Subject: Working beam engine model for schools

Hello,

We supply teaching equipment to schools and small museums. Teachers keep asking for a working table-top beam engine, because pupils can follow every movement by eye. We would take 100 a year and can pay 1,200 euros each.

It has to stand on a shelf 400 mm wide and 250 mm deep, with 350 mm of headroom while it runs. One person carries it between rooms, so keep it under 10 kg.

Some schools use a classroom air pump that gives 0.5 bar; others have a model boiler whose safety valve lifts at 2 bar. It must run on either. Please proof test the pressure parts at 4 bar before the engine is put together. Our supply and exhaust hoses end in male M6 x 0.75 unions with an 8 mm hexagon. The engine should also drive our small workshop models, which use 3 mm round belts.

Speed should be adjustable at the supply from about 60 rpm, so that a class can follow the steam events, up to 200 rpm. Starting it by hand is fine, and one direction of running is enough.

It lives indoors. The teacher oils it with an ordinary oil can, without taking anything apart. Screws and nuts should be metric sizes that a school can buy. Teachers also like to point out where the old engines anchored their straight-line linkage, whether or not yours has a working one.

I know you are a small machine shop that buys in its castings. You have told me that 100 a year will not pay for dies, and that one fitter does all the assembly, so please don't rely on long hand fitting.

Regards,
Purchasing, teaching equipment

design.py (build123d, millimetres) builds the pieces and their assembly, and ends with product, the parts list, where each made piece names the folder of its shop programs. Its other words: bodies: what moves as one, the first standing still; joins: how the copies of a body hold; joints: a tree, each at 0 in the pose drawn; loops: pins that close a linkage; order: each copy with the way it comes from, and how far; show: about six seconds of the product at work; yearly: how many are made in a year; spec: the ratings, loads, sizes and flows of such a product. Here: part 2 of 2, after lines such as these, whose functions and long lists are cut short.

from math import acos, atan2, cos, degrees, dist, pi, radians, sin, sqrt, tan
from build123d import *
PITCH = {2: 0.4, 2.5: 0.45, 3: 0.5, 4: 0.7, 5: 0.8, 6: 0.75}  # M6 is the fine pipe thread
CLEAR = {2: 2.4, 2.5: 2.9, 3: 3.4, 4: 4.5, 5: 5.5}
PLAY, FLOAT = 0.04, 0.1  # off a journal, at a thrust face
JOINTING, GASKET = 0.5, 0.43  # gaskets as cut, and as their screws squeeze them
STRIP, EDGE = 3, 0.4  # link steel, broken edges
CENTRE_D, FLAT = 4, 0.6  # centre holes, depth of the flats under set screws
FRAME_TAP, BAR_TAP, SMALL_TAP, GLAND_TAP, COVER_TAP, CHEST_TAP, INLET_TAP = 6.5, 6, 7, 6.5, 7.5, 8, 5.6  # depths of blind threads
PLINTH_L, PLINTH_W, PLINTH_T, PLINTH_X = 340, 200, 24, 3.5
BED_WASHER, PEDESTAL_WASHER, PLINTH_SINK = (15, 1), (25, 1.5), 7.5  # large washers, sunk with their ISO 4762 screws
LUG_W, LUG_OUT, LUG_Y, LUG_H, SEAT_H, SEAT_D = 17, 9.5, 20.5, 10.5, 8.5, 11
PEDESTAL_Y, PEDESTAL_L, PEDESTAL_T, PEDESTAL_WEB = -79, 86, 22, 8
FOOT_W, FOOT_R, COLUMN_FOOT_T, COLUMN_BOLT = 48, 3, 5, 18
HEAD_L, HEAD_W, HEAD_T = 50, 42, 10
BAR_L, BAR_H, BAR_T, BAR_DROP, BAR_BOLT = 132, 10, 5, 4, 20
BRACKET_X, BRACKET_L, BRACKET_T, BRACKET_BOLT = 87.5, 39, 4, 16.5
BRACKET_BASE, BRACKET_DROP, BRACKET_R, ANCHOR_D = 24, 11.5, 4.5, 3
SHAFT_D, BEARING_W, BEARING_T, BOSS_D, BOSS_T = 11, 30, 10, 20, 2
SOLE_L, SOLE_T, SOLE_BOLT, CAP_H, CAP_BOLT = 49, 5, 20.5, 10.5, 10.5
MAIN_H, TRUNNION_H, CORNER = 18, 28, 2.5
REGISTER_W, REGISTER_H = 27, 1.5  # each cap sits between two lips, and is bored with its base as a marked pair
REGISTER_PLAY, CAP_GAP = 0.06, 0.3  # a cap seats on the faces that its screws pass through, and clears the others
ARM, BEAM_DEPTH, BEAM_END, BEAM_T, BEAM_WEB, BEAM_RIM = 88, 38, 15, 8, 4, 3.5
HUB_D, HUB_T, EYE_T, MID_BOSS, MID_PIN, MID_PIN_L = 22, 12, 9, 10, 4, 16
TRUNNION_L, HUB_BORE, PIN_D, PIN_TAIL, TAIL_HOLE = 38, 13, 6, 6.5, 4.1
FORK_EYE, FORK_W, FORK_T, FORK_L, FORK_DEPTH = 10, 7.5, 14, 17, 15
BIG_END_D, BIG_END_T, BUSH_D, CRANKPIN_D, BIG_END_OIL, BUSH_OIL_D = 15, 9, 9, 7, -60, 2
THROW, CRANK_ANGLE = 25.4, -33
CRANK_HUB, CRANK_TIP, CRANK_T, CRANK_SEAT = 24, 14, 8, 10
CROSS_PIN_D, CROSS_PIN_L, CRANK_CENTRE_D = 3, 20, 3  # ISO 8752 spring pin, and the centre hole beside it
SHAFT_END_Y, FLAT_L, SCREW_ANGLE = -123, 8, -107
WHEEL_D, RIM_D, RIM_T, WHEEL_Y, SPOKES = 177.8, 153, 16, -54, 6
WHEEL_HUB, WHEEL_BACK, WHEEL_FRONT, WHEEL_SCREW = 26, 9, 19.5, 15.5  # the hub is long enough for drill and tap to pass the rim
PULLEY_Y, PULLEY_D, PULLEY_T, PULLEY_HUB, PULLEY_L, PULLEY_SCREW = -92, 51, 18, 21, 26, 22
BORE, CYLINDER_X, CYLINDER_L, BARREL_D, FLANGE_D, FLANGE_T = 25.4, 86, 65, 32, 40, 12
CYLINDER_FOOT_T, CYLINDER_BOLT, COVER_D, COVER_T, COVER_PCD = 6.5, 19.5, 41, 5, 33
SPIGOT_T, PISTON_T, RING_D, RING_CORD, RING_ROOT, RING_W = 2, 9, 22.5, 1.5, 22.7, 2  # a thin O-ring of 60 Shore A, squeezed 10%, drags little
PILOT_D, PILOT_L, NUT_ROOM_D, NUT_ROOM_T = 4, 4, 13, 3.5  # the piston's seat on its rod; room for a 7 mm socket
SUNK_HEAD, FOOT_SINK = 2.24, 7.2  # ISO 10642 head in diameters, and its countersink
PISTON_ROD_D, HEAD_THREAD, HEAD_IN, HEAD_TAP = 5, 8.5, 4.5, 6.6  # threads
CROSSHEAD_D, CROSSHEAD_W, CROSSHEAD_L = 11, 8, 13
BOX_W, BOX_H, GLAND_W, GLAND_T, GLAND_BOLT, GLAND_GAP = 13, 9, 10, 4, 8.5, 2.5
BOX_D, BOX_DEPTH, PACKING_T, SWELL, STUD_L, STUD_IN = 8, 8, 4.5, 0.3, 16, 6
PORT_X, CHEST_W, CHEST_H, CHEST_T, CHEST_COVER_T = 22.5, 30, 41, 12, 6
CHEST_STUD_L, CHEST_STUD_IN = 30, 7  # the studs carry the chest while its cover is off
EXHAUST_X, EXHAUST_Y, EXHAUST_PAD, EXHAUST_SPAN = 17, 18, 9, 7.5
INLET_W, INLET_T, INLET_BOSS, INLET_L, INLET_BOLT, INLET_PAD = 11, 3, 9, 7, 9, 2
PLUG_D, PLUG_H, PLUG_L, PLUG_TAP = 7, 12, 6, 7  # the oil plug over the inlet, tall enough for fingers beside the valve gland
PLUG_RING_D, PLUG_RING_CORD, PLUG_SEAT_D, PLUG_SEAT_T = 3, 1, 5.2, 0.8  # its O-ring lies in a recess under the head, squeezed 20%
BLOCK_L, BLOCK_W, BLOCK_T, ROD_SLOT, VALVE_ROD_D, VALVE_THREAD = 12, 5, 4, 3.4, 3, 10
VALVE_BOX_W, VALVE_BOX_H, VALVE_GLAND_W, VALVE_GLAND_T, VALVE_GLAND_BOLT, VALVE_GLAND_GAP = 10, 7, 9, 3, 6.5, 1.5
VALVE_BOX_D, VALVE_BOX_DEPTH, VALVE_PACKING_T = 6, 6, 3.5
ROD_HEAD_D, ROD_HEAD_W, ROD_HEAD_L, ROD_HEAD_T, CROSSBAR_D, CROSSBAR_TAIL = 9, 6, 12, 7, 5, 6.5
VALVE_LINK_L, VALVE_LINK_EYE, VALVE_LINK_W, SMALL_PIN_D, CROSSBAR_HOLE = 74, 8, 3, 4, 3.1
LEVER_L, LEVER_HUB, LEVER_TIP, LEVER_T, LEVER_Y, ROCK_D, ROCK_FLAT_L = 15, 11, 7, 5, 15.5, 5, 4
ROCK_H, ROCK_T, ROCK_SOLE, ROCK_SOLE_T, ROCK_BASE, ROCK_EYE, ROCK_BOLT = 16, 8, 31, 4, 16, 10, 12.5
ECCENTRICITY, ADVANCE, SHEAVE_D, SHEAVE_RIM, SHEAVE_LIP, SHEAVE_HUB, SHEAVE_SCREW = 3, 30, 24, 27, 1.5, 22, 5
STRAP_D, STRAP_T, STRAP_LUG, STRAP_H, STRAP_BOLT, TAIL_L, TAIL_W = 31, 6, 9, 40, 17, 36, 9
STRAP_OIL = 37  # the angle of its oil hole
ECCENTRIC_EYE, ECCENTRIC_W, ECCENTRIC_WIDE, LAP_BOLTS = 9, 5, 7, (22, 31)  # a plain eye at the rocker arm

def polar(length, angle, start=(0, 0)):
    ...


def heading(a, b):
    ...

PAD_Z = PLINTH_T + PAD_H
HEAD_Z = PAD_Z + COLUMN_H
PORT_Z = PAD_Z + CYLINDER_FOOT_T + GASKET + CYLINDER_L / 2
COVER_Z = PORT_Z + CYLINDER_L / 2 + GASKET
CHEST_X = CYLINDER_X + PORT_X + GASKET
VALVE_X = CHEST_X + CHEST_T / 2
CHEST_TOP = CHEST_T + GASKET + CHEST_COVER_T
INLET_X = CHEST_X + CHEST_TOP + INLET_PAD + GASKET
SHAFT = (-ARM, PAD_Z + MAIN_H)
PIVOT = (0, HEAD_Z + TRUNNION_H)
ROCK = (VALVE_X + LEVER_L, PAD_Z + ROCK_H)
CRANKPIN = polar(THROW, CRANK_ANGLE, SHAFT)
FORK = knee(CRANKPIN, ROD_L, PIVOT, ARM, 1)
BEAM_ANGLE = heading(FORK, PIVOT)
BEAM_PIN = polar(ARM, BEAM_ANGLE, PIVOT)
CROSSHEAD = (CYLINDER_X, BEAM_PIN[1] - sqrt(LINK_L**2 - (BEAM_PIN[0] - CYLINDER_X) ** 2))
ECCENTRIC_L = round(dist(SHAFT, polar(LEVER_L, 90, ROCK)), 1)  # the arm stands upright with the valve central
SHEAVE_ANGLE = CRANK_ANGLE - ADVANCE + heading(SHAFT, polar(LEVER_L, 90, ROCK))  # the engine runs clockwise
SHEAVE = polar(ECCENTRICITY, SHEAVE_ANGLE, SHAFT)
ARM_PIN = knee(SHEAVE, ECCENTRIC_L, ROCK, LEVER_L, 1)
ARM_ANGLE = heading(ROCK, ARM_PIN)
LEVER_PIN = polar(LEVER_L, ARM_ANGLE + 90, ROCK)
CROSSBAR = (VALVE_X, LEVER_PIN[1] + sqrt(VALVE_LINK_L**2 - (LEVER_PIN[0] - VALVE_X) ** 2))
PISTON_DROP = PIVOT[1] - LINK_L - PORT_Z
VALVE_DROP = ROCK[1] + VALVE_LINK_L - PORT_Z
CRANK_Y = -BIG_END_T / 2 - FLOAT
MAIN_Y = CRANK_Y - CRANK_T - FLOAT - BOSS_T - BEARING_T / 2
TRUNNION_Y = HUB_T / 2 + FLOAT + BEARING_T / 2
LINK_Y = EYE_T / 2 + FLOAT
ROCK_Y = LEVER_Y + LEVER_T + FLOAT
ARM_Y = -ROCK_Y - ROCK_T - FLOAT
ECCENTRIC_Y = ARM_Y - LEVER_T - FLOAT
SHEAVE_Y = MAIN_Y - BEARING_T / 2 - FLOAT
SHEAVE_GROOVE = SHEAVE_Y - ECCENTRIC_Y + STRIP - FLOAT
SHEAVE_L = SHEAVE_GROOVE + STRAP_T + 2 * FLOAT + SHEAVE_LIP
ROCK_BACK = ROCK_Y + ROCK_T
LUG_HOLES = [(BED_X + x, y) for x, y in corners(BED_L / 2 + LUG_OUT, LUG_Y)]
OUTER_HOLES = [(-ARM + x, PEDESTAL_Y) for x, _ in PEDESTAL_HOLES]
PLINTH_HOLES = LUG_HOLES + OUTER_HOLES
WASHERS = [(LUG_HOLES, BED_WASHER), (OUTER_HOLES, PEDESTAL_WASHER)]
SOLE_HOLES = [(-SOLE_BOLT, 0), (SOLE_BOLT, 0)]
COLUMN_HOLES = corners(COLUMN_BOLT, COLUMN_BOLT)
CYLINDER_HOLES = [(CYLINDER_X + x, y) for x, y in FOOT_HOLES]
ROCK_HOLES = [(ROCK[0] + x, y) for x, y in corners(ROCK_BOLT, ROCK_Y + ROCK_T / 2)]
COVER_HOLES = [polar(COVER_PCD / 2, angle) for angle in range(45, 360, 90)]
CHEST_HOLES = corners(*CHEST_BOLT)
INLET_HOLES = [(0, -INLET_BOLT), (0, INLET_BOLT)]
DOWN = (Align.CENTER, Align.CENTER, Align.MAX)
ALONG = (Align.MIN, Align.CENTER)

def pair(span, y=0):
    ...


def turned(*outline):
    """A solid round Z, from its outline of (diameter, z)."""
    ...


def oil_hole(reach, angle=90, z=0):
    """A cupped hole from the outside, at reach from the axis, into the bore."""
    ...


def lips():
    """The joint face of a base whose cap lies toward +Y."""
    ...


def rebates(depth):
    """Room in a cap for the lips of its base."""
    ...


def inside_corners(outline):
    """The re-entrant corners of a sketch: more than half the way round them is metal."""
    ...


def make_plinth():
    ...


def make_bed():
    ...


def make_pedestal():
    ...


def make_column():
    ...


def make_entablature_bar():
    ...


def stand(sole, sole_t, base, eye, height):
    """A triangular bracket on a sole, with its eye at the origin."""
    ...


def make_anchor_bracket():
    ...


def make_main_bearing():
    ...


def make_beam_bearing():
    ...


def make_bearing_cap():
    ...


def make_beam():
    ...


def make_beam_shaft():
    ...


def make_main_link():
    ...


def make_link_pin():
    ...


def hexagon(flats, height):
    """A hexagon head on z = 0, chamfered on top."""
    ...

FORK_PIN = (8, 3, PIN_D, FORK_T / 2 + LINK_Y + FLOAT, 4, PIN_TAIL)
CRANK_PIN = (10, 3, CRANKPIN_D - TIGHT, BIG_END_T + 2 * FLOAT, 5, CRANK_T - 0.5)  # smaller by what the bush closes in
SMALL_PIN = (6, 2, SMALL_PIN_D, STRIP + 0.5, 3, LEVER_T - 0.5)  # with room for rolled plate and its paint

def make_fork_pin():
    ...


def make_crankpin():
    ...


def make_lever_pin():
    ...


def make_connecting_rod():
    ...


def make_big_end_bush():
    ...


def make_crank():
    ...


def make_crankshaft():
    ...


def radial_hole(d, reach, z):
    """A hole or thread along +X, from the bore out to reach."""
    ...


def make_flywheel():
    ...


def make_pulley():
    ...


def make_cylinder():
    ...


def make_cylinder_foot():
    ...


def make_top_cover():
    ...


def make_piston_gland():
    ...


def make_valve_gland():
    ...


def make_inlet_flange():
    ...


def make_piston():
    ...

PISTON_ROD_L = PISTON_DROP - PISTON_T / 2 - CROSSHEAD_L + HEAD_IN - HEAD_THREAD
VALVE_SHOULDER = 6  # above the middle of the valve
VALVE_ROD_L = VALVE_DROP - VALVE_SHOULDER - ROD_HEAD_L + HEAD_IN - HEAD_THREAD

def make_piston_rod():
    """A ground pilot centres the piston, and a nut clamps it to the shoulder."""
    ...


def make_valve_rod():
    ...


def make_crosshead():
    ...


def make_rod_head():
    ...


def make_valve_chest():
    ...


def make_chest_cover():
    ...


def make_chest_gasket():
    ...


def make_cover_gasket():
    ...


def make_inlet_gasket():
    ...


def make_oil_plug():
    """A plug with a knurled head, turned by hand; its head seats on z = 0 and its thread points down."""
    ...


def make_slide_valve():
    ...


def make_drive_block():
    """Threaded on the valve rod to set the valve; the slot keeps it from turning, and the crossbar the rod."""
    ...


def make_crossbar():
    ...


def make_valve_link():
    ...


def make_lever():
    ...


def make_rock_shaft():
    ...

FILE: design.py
def make_rock_bearing():
    with BuildPart() as block:
        extrude(stand(ROCK_SOLE, ROCK_SOLE_T, ROCK_BASE, ROCK_EYE, ROCK_H), ROCK_T)
        Hole(ROCK_D / 2)
        oil_hole(ROCK_EYE / 2, z=ROCK_T / 2)
        with Locations(Plane.XZ), Locations(pair(ROCK_BOLT, ROCK_T / 2)):
            Hole(CLEAR[2.5] / 2)
    return block.part

def make_sheave():
    d, lip, far = SHEAVE_D - 2 * PLAY, SHEAVE_GROOVE - SHEAVE_LIP, SHEAVE_L - SHEAVE_LIP
    with BuildPart() as sheave:
        add(turned((0, 0), (SHEAVE_HUB - 2 * EDGE, 0), (SHEAVE_HUB, EDGE), (SHEAVE_HUB, lip), (SHEAVE_RIM, lip), (SHEAVE_RIM, SHEAVE_GROOVE), (d, SHEAVE_GROOVE),
                   (d, far), (SHEAVE_RIM, far), (SHEAVE_RIM, SHEAVE_L), (0, SHEAVE_L)))
        with Locations((-ECCENTRICITY, 0)):
            Hole(SHAFT_D / 2)
        radial_hole(4, SHEAVE_HUB, SHEAVE_SCREW)
    return sheave.part


def strap_half(tail):
    with BuildSketch() as outline:
        Circle(STRAP_D / 2)
        Rectangle(2 * STRAP_LUG, STRAP_H)
        if tail:
            Rectangle(TAIL_L, TAIL_W, align=ALONG)
        split(bisect_by=Plane.YZ.offset(-REGISTER_H if tail else CAP_GAP))
        fillet(inside_corners(outline), CORNER)
    return outline.sketch


def make_strap():
    with BuildPart() as strap:
        extrude(strap_half(tail=True), STRAP_T)
        Hole(SHEAVE_D / 2)
        with Locations(Rot(0, 0, 90)):
            lips()
        oil_hole(STRAP_D / 2, STRAP_OIL, STRAP_T / 2)
        with Locations([(x, 0) for x in LAP_BOLTS]):
            Hole(2.5 / 2)
        with Locations(Plane.YZ), Locations(pair(STRAP_BOLT, STRAP_T / 2)):
            Hole(2.5 / 2)
    return strap.part


def make_strap_cap():
    with BuildPart() as cap:
        extrude(strap_half(tail=False), STRAP_T)
        Hole(SHEAVE_D / 2)
        with Locations(Rot(0, 0, 90)):
            rebates(REGISTER_H)  # seats on the strap's lips, under the screws
        with Locations(Plane.YZ), Locations(pair(STRAP_BOLT, STRAP_T / 2)):
            Hole(CLEAR[2.5] / 2)
    return cap.part


def make_eccentric_rod():
    palm, neck = TAIL_W / 2, TAIL_L + TAIL_W
    with BuildPart() as rod:
        with BuildSketch() as outline:
            Polygon((LAP_BOLTS[0] - palm, 0), (ECCENTRIC_L, 0), (ECCENTRIC_L, ECCENTRIC_WIDE / 2), (neck, ECCENTRIC_W / 2), (TAIL_L, palm), (LAP_BOLTS[0] - palm, palm), align=None)
            mirror(about=Plane.XZ)
            with Locations((ECCENTRIC_L, 0)):
                Circle(ECCENTRIC_EYE / 2)
            fillet(inside_corners(outline), 2 * CORNER)
        extrude(amount=STRIP)
        with Locations([(x, 0) for x in LAP_BOLTS]):
            Hole(CLEAR[2.5] / 2)
        with Locations((ECCENTRIC_L, 0)):
            Hole(SMALL_PIN_D / 2)
    return rod.part


# Bought parts
FLATS = {2: 4, 2.5: 5, 3: 5.5, 4: 7, 5: 8}
SCREW_HEAD = {2: 1.4, 2.5: 1.7, 3: 2, 4: 2.8}


def screw(d, length):
    with BuildPart() as part:
        add(hexagon(FLATS[d], SCREW_HEAD[d]), rotation=(0, 0, 30))
        Cylinder(d / 2, length, align=DOWN)
    return part.part


def nut(d, height):
    with BuildPart() as part:
        add(hexagon(FLATS[d], height))
        Hole(d / 2)
    return part.part


def countersunk(d, length):
    return turned((0, 0), (SUNK_HEAD * d, 0), (d, (1 - SUNK_HEAD) * d / 2), (d, -length), (0, -length))


def socketed(body, top, key, depth):
    with BuildPart() as part:
        add(body)
        with BuildSketch(Plane.XY.offset(top)):
            RegularPolygon(key / 2, 6, major_radius=False)
        extrude(amount=-depth, mode=Mode.SUBTRACT)
    return part.part


def set_screw(d, length):
    return socketed(turned((0, 0), (d, 0), (d, 0.12 * d - length), (0.76 * d, -length), (0, -length)), 0, d / 2, d / 2)


def socket_screw(d, length):
    return socketed(turned((0, d), (1.7 * d, d), (1.7 * d, 0), (d, 0), (d, -length), (0, -length)), d, 0.8 * d, d / 2)


def ring(bore, d, height):
    return turned((bore, 0), (d, 0), (d, height), (bore, height))


def spring_pin(d, length):
    with BuildPart() as part:
        add(ring(0.6 * d, d, length))
        Box(0.12 * d, d, length, align=(Align.CENTER, Align.MAX, Align.MIN), mode=Mode.SUBTRACT)
    return part.part


def dowel(d, length):
    return turned((0, 0), (0.8 * d, 0), (d, 0.1 * d), (d, length - 0.1 * d), (0.8 * d, length), (0, length))


def packing(rod, d, height):
    """A ring of yarn, as full as the gland's push would spread it."""
    return ring(rod - SWELL, d + SWELL, height)


def front(pin, y, angle=0):
    """A piece on a pin of the linkage, its Z toward the flywheel's side."""
    return Pos(pin[0], y, pin[1]) * Rot(90, 0, 0) * Rot(0, 0, angle)


FLIP, RADIAL, TO_TOP = Rot(0, 180, 0), Rot(0, 90, 0), Rot(-90, 0, 0)

if __name__ == "__main__":
    def both(pin, y):
        return [front(pin, -y), front(pin, y) * FLIP]

    def screws(places, holes, z, d, length):
        part = screw(d, length)
        return [place * Pos(x, y, z) * part for place in places for x, y in holes]

    pad, barrel = Pos(0, 0, PAD_Z), Pos(CYLINDER_X, 0, 0)
    cover, box_top = barrel * Pos(0, 0, COVER_Z), barrel * Pos(0, 0, COVER_Z + COVER_T + BOX_H)
    chest = Plane.YZ.offset(CHEST_X).location * Pos(0, PORT_Z, 0)
    inlet = chest * Pos(0, 0, INLET_X - CHEST_X) * Rot(0, 0, 90)
    oil_plug = chest * Pos(0, CHEST_H / 2, CHEST_TOP - CHEST_COVER_T / 2) * TO_TOP
    valve_box = Pos(VALVE_X, 0, PORT_Z + CHEST_H / 2 + VALVE_BOX_H)
    valve_z, piston_z = CROSSBAR[1] - VALVE_DROP, CROSSHEAD[1] - PISTON_DROP
    mains, trunnions = [front(SHAFT, MAIN_Y) * FLIP, front(SHAFT, PEDESTAL_Y)], both(PIVOT, TRUNNION_Y)

    bars = [front((0, HEAD_Z - BAR_DROP), side * (HEAD_W + BAR_T) / 2) for side in (-1, 1)]
    brackets = [bar * Pos(BRACKET_X, -BAR_H / 2 - BRACKET_DROP) * Rot(0, 0, 180) for bar in bars]
    crank, beam = front(SHAFT, CRANK_Y, CRANK_ANGLE), front(PIVOT, 0, BEAM_ANGLE)
    wheel, pulley = front(SHAFT, WHEEL_Y, SCREW_ANGLE), front(SHAFT, PULLEY_Y, SCREW_ANGLE)

    sheave = front(SHEAVE, SHEAVE_Y, SHEAVE_ANGLE)
    eccentric_rod = front(SHEAVE, ECCENTRIC_Y, heading(SHEAVE, ARM_PIN))
    strap = eccentric_rod * Pos(0, 0, STRIP)
    levers = [front(ROCK, -LEVER_Y, ARM_ANGLE + 90), front(ROCK, LEVER_Y + LEVER_T, ARM_ANGLE + 90), front(ROCK, ARM_Y, ARM_ANGLE)]
    on_flat, squeezed = SHAFT_D / 2 - FLAT, Pos(0, 0, (GASKET - JOINTING) / 2)
    thin_nut, cap, main_bearing, beam_bearing = nut(4, 2), make_bearing_cap(), make_main_bearing(), make_beam_bearing()

    assembly = Compound(children=[
        make_plinth(),  # Plinth-1
        Pos(0, 0, PLINTH_T) * make_bed(),  # Bed-1
        Pos(-ARM, PEDESTAL_Y, PLINTH_T) * make_pedestal(),  # Pedestal-1
        *[Pos(x, y, PLINTH_SINK) * FLIP * ring(5.3, *BED_WASHER) for x, y in LUG_HOLES],  # Plinth washer
        *[Pos(x, y, PLINTH_SINK) * FLIP * ring(5.3, *PEDESTAL_WASHER) for x, y in OUTER_HOLES],  # Pedestal washer
        *[Pos(x, y, PLINTH_SINK - t) * FLIP * socket_screw(5, 35) for holes, (_, t) in WASHERS for x, y in holes],  # Plinth screw
        *[Pos(x, y, PLINTH_T + SEAT_H) * nut(5, 4.7) for x, y in PLINTH_HOLES],  # Plinth nut
        pad * make_column(),  # Column-1
        *screws([pad], COLUMN_HOLES, COLUMN_FOOT_T, 4, 12),  # Column screw
        *[place * make_entablature_bar() for place in bars],  # Entablature bar
        *screws([bars[0], bars[1] * FLIP], pair(BAR_BOLT), BAR_T / 2, 3, 10),  # Bar screw
        *[place * make_anchor_bracket() for place in brackets],  # Anchor bracket
        *screws([place * TO_TOP for place in brackets], pair(BRACKET_BOLT), BRACKET_T - BRACKET_DROP, 2.5, 10),  # Bracket screw
        *[place * main_bearing for place in mains],  # Main bearing
        *[place * beam_bearing for place in trunnions],  # Beam bearing
        *screws([place * TO_TOP for place in mains], SOLE_HOLES, SOLE_T - MAIN_H, 3, 10),  # Bearing screw
        *screws([place * TO_TOP for place in trunnions], SOLE_HOLES, SOLE_T - TRUNNION_H, 3, 10),  # Bearing screw
        *[place * cap for place in mains + trunnions],  # Bearing cap
        *screws([place * TO_TOP for place in mains + trunnions], pair(CAP_BOLT), CAP_H, 3, 16),  # Cap screw
        front(SHAFT, CRANK_Y, SCREW_ANGLE) * make_crankshaft(),  # Crankshaft-1
        crank * make_crank(),  # Crank-1
        crank * Pos(0, 0, CRANK_T / 2) * TO_TOP * Pos(0, 0, -CROSS_PIN_L / 2) * Rot(0, 0, 90) * spring_pin(CROSS_PIN_D, CROSS_PIN_L),  # Cross pin-1
        front(CRANKPIN, CRANK_Y) * make_crankpin(),  # Crankpin-1
        sheave * make_sheave(),  # Sheave-1
        sheave * Pos(on_flat - ECCENTRICITY + 8, 0, SHEAVE_SCREW) * RADIAL * set_screw(4, 8),  # Hub screw-1
        wheel * make_flywheel(),  # Flywheel-1
        wheel * Pos(on_flat + 8, 0, WHEEL_SCREW) * RADIAL * set_screw(4, 8),  # Hub screw-2
        pulley * make_pulley(),  # Pulley-1
        pulley * Pos(on_flat + 8, 0, PULLEY_SCREW) * RADIAL * screw(4, 8),  # Pulley screw-1
        front(CRANKPIN, 0, heading(CRANKPIN, FORK)) * make_connecting_rod(),  # Connecting rod-1
        front(CRANKPIN, BIG_END_T / 2, heading(CRANKPIN, FORK) + BIG_END_OIL) * make_big_end_bush(),  # Big end bush-1
        front(FORK, -LINK_Y) * make_fork_pin(),  # Fork pin-1
        front(FORK, -FORK_T / 2) * thin_nut,  # Fork nut-1
        beam * make_beam(),  # Beam-1
        beam * make_beam_shaft(),  # Beam shaft-1
        beam * Pos(ARM / 2, 0, -MID_PIN_L / 2) * dowel(MID_PIN, MID_PIN_L),  # Beam dowel-1
        *[front(pin, 0) * make_link_pin() for pin in (BEAM_PIN, CROSSHEAD)],  # Link pin
        *[front(CROSSHEAD, y, heading(CROSSHEAD, BEAM_PIN)) * make_main_link() for y in (-LINK_Y, LINK_Y + STRIP)],  # Main link
        *[place * thin_nut for pin in (BEAM_PIN, CROSSHEAD) for place in both(pin, LINK_Y + STRIP)],  # Link nut
        barrel * pad * make_cylinder_foot(),  # Cylinder foot-1
        *screws([pad], CYLINDER_HOLES, CYLINDER_FOOT_T, 3, 12),  # Foot screw
        *[barrel * pad * Pos(x, y, (FOOT_SINK - 3 * SUNK_HEAD) / 2) * FLIP * countersunk(3, 12) for x, y in COVER_HOLES],  # Sunk screw
        *[barrel * Pos(0, 0, z) * squeezed * make_cover_gasket() for z in (PAD_Z + CYLINDER_FOOT_T, COVER_Z - GASKET)],  # Cover gasket
        barrel * Pos(0, 0, PORT_Z) * make_cylinder(),  # Cylinder-1
        cover * make_top_cover(),  # Top cover-1
        *screws([cover], COVER_HOLES, COVER_T, 3, 12),  # Cover screw
        barrel * Pos(0, 0, piston_z) * make_piston(),  # Piston-1
        barrel * Pos(0, 0, piston_z) * Torus((RING_D + RING_CORD) / 2, RING_CORD / 2),  # Piston ring-1
        barrel * Pos(0, 0, piston_z + PISTON_T / 2) * make_piston_rod(),  # Piston rod-1
        barrel * Pos(0, 0, piston_z - PISTON_T / 2 + NUT_ROOM_T) * FLIP * nut(4, 3.2),  # Piston nut-1
        front(CROSSHEAD, 0) * make_crosshead(),  # Crosshead-1
        barrel * Pos(0, 0, CROSSHEAD[1] - CROSSHEAD_L) * FLIP * thin_nut,  # Crosshead nut-1
        box_top * Pos(0, 0, -BOX_DEPTH) * packing(PISTON_ROD_D, BOX_D, PACKING_T),  # Piston rod packing-1
        box_top * Pos(0, 0, GLAND_GAP + GLAND_T) * FLIP * make_piston_gland(),  # Piston gland-1
        *[box_top * Pos(0, y, STUD_L - STUD_IN) * Cylinder(2.5 / 2, STUD_L, align=DOWN) for y in (-GLAND_BOLT, GLAND_BOLT)],  # Gland stud
        *[box_top * Pos(0, y, GLAND_GAP + GLAND_T) * nut(2.5, 2) for y in (-GLAND_BOLT, GLAND_BOLT)],  # Gland nut
        *[chest * Pos(0, 0, z) * squeezed * make_chest_gasket() for z in (-GASKET, CHEST_T)],  # Chest gasket
        chest * make_valve_chest(),  # Valve chest-1
        chest * Pos(0, 0, CHEST_T + GASKET) * make_chest_cover(),  # Chest cover-1
        *[chest * Pos(x, y, CHEST_STUD_L - CHEST_STUD_IN - GASKET) * Cylinder(3 / 2, CHEST_STUD_L, align=DOWN) for x, y in CHEST_HOLES],  # Chest stud
        *[chest * Pos(x, y, CHEST_TOP) * nut(3, 2.4) for x, y in CHEST_HOLES],  # Chest nut
        inlet * Pos(0, 0, -GASKET) * squeezed * make_inlet_gasket(),  # Inlet gasket-1
        inlet * make_inlet_flange(),  # Inlet flange-1
        *screws([inlet], INLET_HOLES, INLET_T, 2.5, 8),  # Inlet screw
        oil_plug * make_oil_plug(),  # Oil plug-1
        oil_plug * Pos(0, 0, PLUG_SEAT_T / 2) * Torus((PLUG_RING_D + PLUG_RING_CORD) / 2, PLUG_RING_CORD / 2),  # Plug ring-1
        chest * Pos(0, valve_z - PORT_Z, -GASKET) * make_slide_valve(),  # Slide valve-1
        Pos(VALVE_X, 0, valve_z) * make_drive_block(),  # Drive block-1
        Pos(VALVE_X, 0, valve_z + VALVE_SHOULDER) * make_valve_rod(),  # Valve rod-1
        valve_box * Pos(0, 0, -VALVE_BOX_DEPTH) * packing(VALVE_ROD_D, VALVE_BOX_D, VALVE_PACKING_T),  # Valve rod packing-1
        valve_box * Pos(0, 0, VALVE_GLAND_GAP + VALVE_GLAND_T) * FLIP * make_valve_gland(),  # Valve gland-1
        *screws([valve_box], [(0, -VALVE_GLAND_BOLT), (0, VALVE_GLAND_BOLT)], VALVE_GLAND_GAP + VALVE_GLAND_T, 2, 8),  # Gland screw
        front(CROSSBAR, 0) * make_rod_head(),  # Rod head-1
        Pos(VALVE_X, 0, CROSSBAR[1] - ROD_HEAD_L) * FLIP * nut(2.5, 2),  # Rod head nut-1
        front(CROSSBAR, 0) * make_crossbar(),  # Crossbar-1
        *[front(LEVER_PIN, y, heading(LEVER_PIN, CROSSBAR)) * make_valve_link() for y in (-ROCK_Y, ROCK_Y + STRIP)],  # Valve link
        *[place * nut(3, 2.4) for place in both(CROSSBAR, ROCK_Y + STRIP)],  # Crossbar nut
        *[place * make_rock_bearing() for place in both(ROCK, ROCK_Y)],  # Rock bearing
        *screws([pad], ROCK_HOLES, ROCK_SOLE_T, 2.5, 10),  # Rock screw
        front(ROCK, ROCK_BACK, ARM_ANGLE - 90) * make_rock_shaft(),  # Rock shaft-1
        *[place * make_lever() for place in levers],  # Lever
        *[place * Rot(0, 0, -90) * Pos(ROCK_D / 2 - FLAT + 4, 0, LEVER_T / 2) * RADIAL * set_screw(3, 4) for place in levers],  # Lever screw
        *[place * FLIP * make_lever_pin() for place in [*both(LEVER_PIN, LEVER_Y + LEVER_T), front(ARM_PIN, ARM_Y - LEVER_T)]],  # Lever pin
        strap * make_strap(),  # Strap-1
        strap * Rot(0, 0, 180) * make_strap_cap(),  # Strap cap-1
        *screws([strap * Rot(0, 0, 180) * Plane.YZ.location], pair(STRAP_BOLT, STRAP_T / 2), STRAP_LUG, 2.5, 16),  # Strap screw
        eccentric_rod * make_eccentric_rod(),  # Eccentric rod-1
        *screws([eccentric_rod * Rot(180, 0, 0)], [(x, 0) for x in LAP_BOLTS], 0, 2.5, 8),  # Rod screw
    ])


def copies(name, *numbers):
    return [f"{name}-{n}" for n in numbers]


def every(name, count):
    return copies(name, *range(1, count + 1))


def made(material, finish, *names):
    return {name: {"folder": name.lower().replace(" ", "_"), "material": material, "finish": finish} for name in names}


def bought(finish, parts):
    return {name: {"bought": size, "finish": finish} for name, size in parts.items()}


def thread(male, d, start, end):
    return {"male": male, "d": d, "pitch": PITCH[d], "from": start, "to": end}


def at(pin, y=0):
    return [pin[0], y, pin[1]]


def hinge(name, on, pin, y=0):
    return {"name": name, "type": "hinge", "on": on, "moves": name, "at": at(pin, y), "axis": [0, 1, 0]}


def put(way, travel, *names):
    return {"put": list(names), "from": list(way), "travel": travel}


def wound(name):
    return {"put": [name], "in_place": "wound"}


def tucked(name):
    """Four screws under an overhang: each pair comes in from its side, then goes down."""
    return [{"put": copies(name, *numbers), "path": [[0, 0, 14], [0, side * 120, 0]]} for numbers, side in (((1, 2), -1), ((3, 4), 1))]


def toward(angle):
    return at(polar(1, angle))


GREEN, BLACK, RED = "#2c6e33 paint", "#1d1c1c paint", "#a3262c paint"  # journals, bores, joint faces and threads are masked
IRON, STEEL, MILD, BRASS, STAINLESS = "cast iron", "free-cutting steel 11SMnPb30", "mild steel S235", "brass C360", "stainless steel 303"
TOP, BELOW, FRONT, BACK, RIGHT = (0, 0, 1), (0, 0, -1), (0, -1, 0), (0, 1, 0), (1, 0, 0)
pieces = {
    **made("mahogany", "mahogany", "Plinth"),
    **made(IRON, BLACK, "Bed", "Pedestal", "Cylinder", "Cylinder foot", "Top cover", "Valve chest", "Chest cover"),
    **made(IRON, GREEN, "Column", "Beam", "Crank", "Pulley"),
    "Flywheel": {"folder": "flywheel", "material": IRON, "finish": "steel", "inside": RED},  # the rim is bright turned iron and the rest red
    **made(BRASS, GREEN, "Main bearing", "Beam bearing", "Bearing cap", "Anchor bracket", "Rock bearing", "Strap", "Strap cap", "Valve gland"),
    **made(BRASS, BLACK, "Piston gland", "Inlet flange"),
    **made(BRASS, "brass", "Big end bush", "Piston", "Slide valve", "Drive block", "Oil plug"),
    **made(MILD, GREEN, "Entablature bar", "Main link", "Valve link", "Lever", "Eccentric rod"),
    **made(STEEL, GREEN, "Connecting rod", "Crosshead", "Rod head", "Sheave", "Crossbar", "Link pin", "Fork pin", "Lever pin"),
    **made(STEEL, "steel", "Crankshaft", "Crankpin", "Beam shaft", "Rock shaft"),
    **made(STAINLESS, "stainless steel", "Piston rod", "Valve rod"),
    **made("card", "#8a7350 card", "Cover gasket", "Chest gasket", "Inlet gasket"),  # oiled paper jointing
    **bought("blackened steel", {
        "Plinth screw": "ISO4762 M5x35", "Plinth nut": "ISO4032 M5", "Foot screw": "ISO4017 M3x12", "Sunk screw": "ISO10642 M3x12",
        "Cover screw": "ISO4017 M3x12", "Chest stud": "ROD M3x30", "Chest nut": "ISO4032 M3", "Gland stud": "ROD M2.5x16",
        "Gland nut": "ISO4032 M2.5", "Hub screw": "ISO4026 M4x8", "Lever screw": "ISO4026 M3x4", "Crosshead nut": "ISO4035 M4"}),
    **bought(GREEN, {  # bought bright and touched in after assembly
        "Column screw": "ISO4017 M4x12", "Bar screw": "ISO4017 M3x10", "Bracket screw": "ISO4017 M2.5x10", "Bearing screw": "ISO4017 M3x10",
        "Cap screw": "ISO4017 M3x16", "Pulley screw": "ISO4017 M4x8", "Fork nut": "ISO4035 M4", "Link nut": "ISO4035 M4",
        "Gland screw": "ISO4017 M2x8", "Crossbar nut": "ISO4032 M3", "Rock screw": "ISO4017 M2.5x10", "Strap screw": "ISO4017 M2.5x16",
        "Rod screw": "ISO4017 M2.5x8", "Rod head nut": "ISO4032 M2.5", "Beam dowel": "ISO2338 4x16"}),
    "Plinth washer": {"bought": "large or penny washer ISO7093 M5, 15 x 1, zinc steel", "material": "mild steel", "finish": "zinc steel", "grams": 1.21},
    "Pedestal washer": {"bought": "large or penny washer M5, 25 x 1.5, zinc steel", "material": "mild steel", "finish": "zinc steel", "grams": 5.52},
    "Inlet screw": {"bought": "ISO4017 M2.5x8", "material": "stainless steel A2", "finish": BLACK},
    "Piston nut": {"bought": "ISO4032 M4", "material": "stainless steel A2", "finish": "stainless steel"},
    "Cross pin": {"bought": "slotted spring pin ISO 8752 3 x 20, heavy duty, 6.32 kN", "material": "spring steel", "finish": "oiled spring steel",
                  "grams": 0.7, "flexible": True},
    "Piston ring": {"bought": "ORING 22.5x1.5", "material": "rubber FKM, 60 Shore A"},
    "Plug ring": {"bought": "ORING 3x1", "material": "rubber FKM"},
    "Piston rod packing": {"bought": "graphited yarn gland packing 5 x 8 x 4.5", "material": "graphited cotton cord", "finish": "dark grey fabric", "grams": 0.3},
    "Valve rod packing": {"bought": "graphited yarn gland packing 3 x 6 x 3.5", "material": "graphited cotton cord", "finish": "dark grey fabric", "grams": 0.2},
}

for name, d, plain, pilot, tail in (("Piston rod", 4, PISTON_ROD_L, PILOT_L, PISTON_T), ("Valve rod", 2.5, VALVE_ROD_L, 0, VALVE_THREAD)):
    pieces[name]["threads"] = [thread(True, d, [0, 0, -pilot], [0, 0, -tail]), thread(True, d, [0, 0, plain], [0, 0, plain + HEAD_THREAD])]
for name, d, plain, tail in (("Link pin", 4, LINK_Y, PIN_TAIL), ("Crossbar", 3, ROCK_Y, CROSSBAR_TAIL)):
    pieces[name]["threads"] = [thread(True, d, [0, 0, side * plain], [0, 0, side * (plain + tail)]) for side in (-1, 1)]

for name, (*_, d, tail) in (("Fork pin", FORK_PIN), ("Crankpin", CRANK_PIN), ("Lever pin", SMALL_PIN)):
    pieces[name]["threads"] = [thread(True, d, [0, 0, 0], [0, 0, tail])]
for name, d, start, end in (
        ("Drive block", 2.5, [0, 0, -BLOCK_T / 2], [0, 0, BLOCK_T / 2]),
        ("Chest cover", 3, [0, CHEST_H / 2, CHEST_COVER_T / 2], [0, CHEST_H / 2 - PLUG_TAP, CHEST_COVER_T / 2]),
        ("Crosshead", 4, [0, -CROSSHEAD_L, 0], [0, HEAD_TAP - CROSSHEAD_L, 0]), ("Rod head", 2.5, [0, -ROD_HEAD_L, 0], [0, HEAD_TAP - ROD_HEAD_L, 0]),
        ("Crank", 5, [THROW, 0, 0], [THROW, 0, CRANK_T]), ("Lever", 3, [LEVER_L, 0, 0], [LEVER_L, 0, LEVER_T])):
    pieces[name]["threads"] = [thread(False, d, start, end)]
pieces["Oil plug"]["threads"] = [thread(True, 3, [0, 0, 0], [0, 0, -PLUG_L])]
pieces["Cylinder"]["threads"] = [thread(False, 3, [PORT_X, y, z], [PORT_X - CHEST_TAP, y, z]) for y, z in CHEST_HOLES]
pieces["Top cover"]["threads"] = [thread(False, 2.5, [0, y, COVER_T + BOX_H], [0, y, COVER_T + BOX_H - SMALL_TAP]) for y in (-GLAND_BOLT, GLAND_BOLT)]

ALONG_ROD, FROM_BEHIND = toward(heading(SHEAVE, ARM_PIN)), toward(heading(ARM_PIN, SHEAVE))
WORKING_BAR, TEST_BAR = 2, 4
PISTON_FORCE = round(WORKING_BAR / 10 * pi * BORE**2 / 4)
INLET, EXHAUST = [INLET_X + INLET_L - 1, 0, PORT_Z], [CYLINDER_X + EXHAUST_X, 1 - EXHAUST_Y, PORT_Z]
BELOW_PISTON, ABOVE_PISTON = ([CYLINDER_X + BORE / 4, 0, PORT_Z + side * (CYLINDER_L / 2 - SPIGOT_T)] for side in (-1, 1))
product = {
    "name": "Model beam engine",
    "yearly": 100,
    "pieces": pieces,
    "bodies": {
        "frame": ["Plinth-1", "Bed-1", "Column-1", "Cylinder-1"],
        "crank": ["Crankshaft-1", "Crank-1", "Cross pin-1", "Crankpin-1", "Sheave-1", "Flywheel-1", "Pulley-1", "Pulley screw-1", *every("Hub screw", 2)],
        "connecting rod": ["Connecting rod-1", "Big end bush-1", "Fork pin-1", "Fork nut-1"],
        "beam": ["Beam-1", "Beam shaft-1", "Beam dowel-1"],
        "main links": [*every("Main link", 2), *every("Link pin", 2), *every("Link nut", 4)],
        "piston": ["Piston-1", "Piston ring-1", "Piston rod-1", "Piston nut-1", "Crosshead-1", "Crosshead nut-1"],
        "eccentric rod": ["Strap-1", "Strap cap-1", "Eccentric rod-1", *every("Strap screw", 2), *every("Rod screw", 2)],
        "rock shaft": ["Rock shaft-1", *every("Lever", 3), *every("Lever screw", 3), *every("Lever pin", 3)],
        "valve links": ["Crossbar-1", *every("Valve link", 2), *every("Crossbar nut", 2)],
        "valve": ["Valve rod-1", "Rod head-1", "Rod head nut-1", "Drive block-1", "Slide valve-1"],  # the valve floats on its block
    },
    # Glue is retaining compound; thread locker, not listed, holds the studs and the threads of piston and linkage
    "joins": [["Crankshaft-1", "Crank-1", "glue"], ["Cross pin-1", "Crank-1", "press"], ["Cross pin-1", "Crankshaft-1", "press"],
              ["Big end bush-1", "Connecting rod-1", "press"], ["Beam shaft-1", "Beam-1", "glue"], ["Beam dowel-1", "Beam-1", "glue"]],
    "joints": [
        hinge("crank", "frame", SHAFT, MAIN_Y), hinge("connecting rod", "crank", CRANKPIN), hinge("beam", "frame", PIVOT),
        hinge("main links", "beam", BEAM_PIN), hinge("eccentric rod", "crank", SHEAVE, ECCENTRIC_Y - STRIP - STRAP_T / 2),
        hinge("rock shaft", "frame", ROCK), hinge("valve links", "rock shaft", LEVER_PIN),
        {"name": "piston", "type": "slide", "on": "frame", "moves": "piston", "at": at(CROSSHEAD), "axis": TOP},
        {"name": "valve", "type": "slide", "on": "frame", "moves": "valve", "at": at(CROSSBAR), "axis": TOP},
    ],
    "loops": [{"between": bodies, "at": at(pin, y), "axis": BACK} for bodies, pin, y in (
        (["connecting rod", "beam"], FORK, 0), (["main links", "piston"], CROSSHEAD, 0),
        (["eccentric rod", "rock shaft"], ARM_PIN, ECCENTRIC_Y - STRIP / 2), (["valve links", "valve"], CROSSBAR, 0))],
    "order": [
        put(TOP, 0, "Plinth-1"), put(TOP, 20, "Bed-1", "Pedestal-1"),
        put(BELOW, 12, *every("Plinth washer", 4), *every("Pedestal washer", 2)), put(BELOW, 45, *every("Plinth screw", 6)), put(TOP, 12, *every("Plinth nut", 4)),
        put(TOP, 20, *every("Main bearing", 2)), put(TOP, 15, *copies("Bearing screw", 1, 2, 3, 4)),
        {"group": "crankshaft", "steps": [
            put(BACK, 0, "Crankshaft-1"), put(BACK, 12, "Crank-1"), put(toward(CRANK_ANGLE + 90), 28, "Cross pin-1"),
            put(FRONT, 105, "Sheave-1"), put(toward(SHEAVE_ANGLE), 15, "Hub screw-1"), put(FRONT, 85, "Flywheel-1"), put(FRONT, 35, "Pulley-1"),
            put(toward(SCREW_ANGLE), 12, "Hub screw-2", "Pulley screw-1"),
            {"group": "connecting rod", "steps": [put(BACK, 0, "Connecting rod-1"), put(BACK, 12, "Big end bush-1")]},
            put(BACK, 20, "@connecting rod"), put(BACK, 20, "Crankpin-1")]},
        put(TOP, 100, "@crankshaft"), put(TOP, 20, *copies("Bearing cap", 1, 2)), put(TOP, 20, *copies("Cap screw", 1, 2, 3, 4)),
        put(TOP, 12, *copies("Plinth nut", 5, 6)),  # once the shaft has lined the pedestal up
        put(TOP, 20, "Column-1"), *tucked("Column screw"),
        put(TOP, 20, *every("Beam bearing", 2)), put(TOP, 15, *copies("Bearing screw", 5, 6, 7, 8)),
        {"group": "rock shaft", "steps": [
            put(BACK, 0, "Rock shaft-1"), put(FRONT, 25, "Lever-1"), put(BACK, 25, "Lever-2"), put(FRONT, 20, "Rock bearing-1"), put(BACK, 20, "Rock bearing-2"),
            put(FRONT, 10, "Lever-3"), put(toward(ARM_ANGLE), 8, *copies("Lever screw", 1, 2)), put(toward(ARM_ANGLE - 90), 8, "Lever screw-3")]},
        put(TOP, 20, "@rock shaft"), put(TOP, 14, *every("Rock screw", 4)),
        {"group": "cylinder", "steps": [
            {"group": "piston", "steps": [put(TOP, 0, "Piston-1"), put(TOP, 10, "Piston ring-1"), put(TOP, 12, "Piston rod-1"), put(BELOW, 8, "Piston nut-1")]},
            put(TOP, 0, "Cylinder-1"), put(BELOW, 10, "Cover gasket-1"), put(BELOW, 10, "Cylinder foot-1"), put(BELOW, 15, *every("Sunk screw", 4)),
            put(TOP, 30, "@piston"), put(TOP, 80, "Cover gasket-2"), put(TOP, 80, "Top cover-1"), put(TOP, 15, *every("Cover screw", 4)),
            put(TOP, 20, *every("Gland stud", 2)), wound("Piston rod packing-1"), put(TOP, 70, "Piston gland-1"), put(TOP, 8, *every("Gland nut", 2)),
            put(TOP, 10, "Crosshead nut-1"), put(TOP, 10, "Crosshead-1"), put(FRONT, 20, "Link pin-2"),
            put(RIGHT, 10, *every("Chest stud", 4)), put(RIGHT, 25, "Chest gasket-1"), put(RIGHT, 25, "Valve chest-1"),
            put(RIGHT, 25, "Slide valve-1"), put(RIGHT, 25, "Drive block-1"),
            put(TOP, 45, "Valve rod-1"), wound("Valve rod packing-1"), put(TOP, 25, "Valve gland-1"), put(TOP, 12, *every("Gland screw", 2)),
            put(TOP, 10, "Rod head nut-1"), put(TOP, 10, "Rod head-1")]},
        put(TOP, 40, "@cylinder"), *tucked("Foot screw"),
        {"group": "beam", "steps": [put(BACK, 0, "Beam-1"), put(FRONT, 30, "Beam shaft-1"), put(FRONT, 20, "Beam dowel-1")]},
        put(TOP, 40, "@beam"), put(TOP, 20, *copies("Bearing cap", 3, 4)), put(TOP, 20, *copies("Cap screw", 5, 6, 7, 8)),
        put(BACK, 25, "Fork pin-1"), put(FRONT, 8, "Fork nut-1"), put(FRONT, 20, "Link pin-1"), put(FRONT, 10, "Main link-1"), put(BACK, 10, "Main link-2"),
        put(FRONT, 8, *copies("Link nut", 1, 3)), put(BACK, 8, *copies("Link nut", 2, 4)),
        put(FRONT, 10, "Entablature bar-1"), put(FRONT, 12, *copies("Bar screw", 1, 2)), put(BACK, 10, "Entablature bar-2"), put(BACK, 12, *copies("Bar screw", 3, 4)),
        put(BELOW, 10, *every("Anchor bracket", 2)), put(BELOW, 12, *every("Bracket screw", 4)),
        put(FRONT, 35, "Crossbar-1"), put(FRONT, 8, "Valve link-1"), put(BACK, 8, "Valve link-2"), put(FRONT, 10, "Crossbar nut-1", "Lever pin-1"), put(BACK, 10, "Crossbar nut-2", "Lever pin-2"),
        {"group": "eccentric rod", "steps": [put(BACK, 0, "Strap-1"), put(BACK, 10, "Eccentric rod-1"), put(BACK, 10, *every("Rod screw", 2))]},
        put(ALONG_ROD, 20, "@eccentric rod"), put(FROM_BEHIND, 20, "Strap cap-1"), put(FROM_BEHIND, 18, *every("Strap screw", 2)), put(FRONT, 10, "Lever pin-3"),
        # The chest is closed last, when the valve has been centred by half turns of the rod head
        put(RIGHT, 25, "Chest gasket-2"), put(RIGHT, 25, "Chest cover-1"), put(RIGHT, 12, *every("Chest nut", 4)),
        put(RIGHT, 10, "Inlet gasket-1"), put(RIGHT, 10, "Inlet flange-1"), put(RIGHT, 12, *every("Inlet screw", 2)),
        {"group": "oil plug", "steps": [put(TOP, 0, "Oil plug-1"), put(BELOW, 10, "Plug ring-1")]}, put(TOP, 12, "@oil plug"),
    ],
    "spec": {
        "size": [350, PLINTH_W, 300], "grams": 7970, "mates": [["Inlet flange-1", "M6x0.75"], ["Cylinder-1", "M6x0.75"]],
        "loads": [{"in": "Cylinder-1", "bar": TEST_BAR}, {"in": "Valve chest-1", "bar": TEST_BAR}, {"on": "Piston-1", "newtons": PISTON_FORCE, "way": BELOW}],
        "work": [{"drive": "crank", "by": "fluid", "out": "piston", "travel": 2 * THROW}],  # one turn; the steam drives it from the piston's end
        "flows": [
            {"of": "steam", "bar": WORKING_BAR, "in": INLET, "out": ABOVE_PISTON, "open": {"crank": 120}, "shut": {"crank": 300}, "bore": 2},
            {"of": "steam", "bar": WORKING_BAR, "in": INLET, "out": BELOW_PISTON, "open": {"crank": 300}, "shut": {"crank": 120}, "bore": 2},
            {"of": "steam", "bar": WORKING_BAR, "in": BELOW_PISTON, "out": EXHAUST, "open": {"crank": 120}, "shut": {"crank": 300}, "bore": 2},
            {"of": "steam", "bar": WORKING_BAR, "in": ABOVE_PISTON, "out": EXHAUST, "open": {"crank": 300}, "shut": {"crank": 120}, "bore": 2}],
    },
    "show": [{"move": {"crank": 1440}, "seconds": 6, "steady": True}],
}
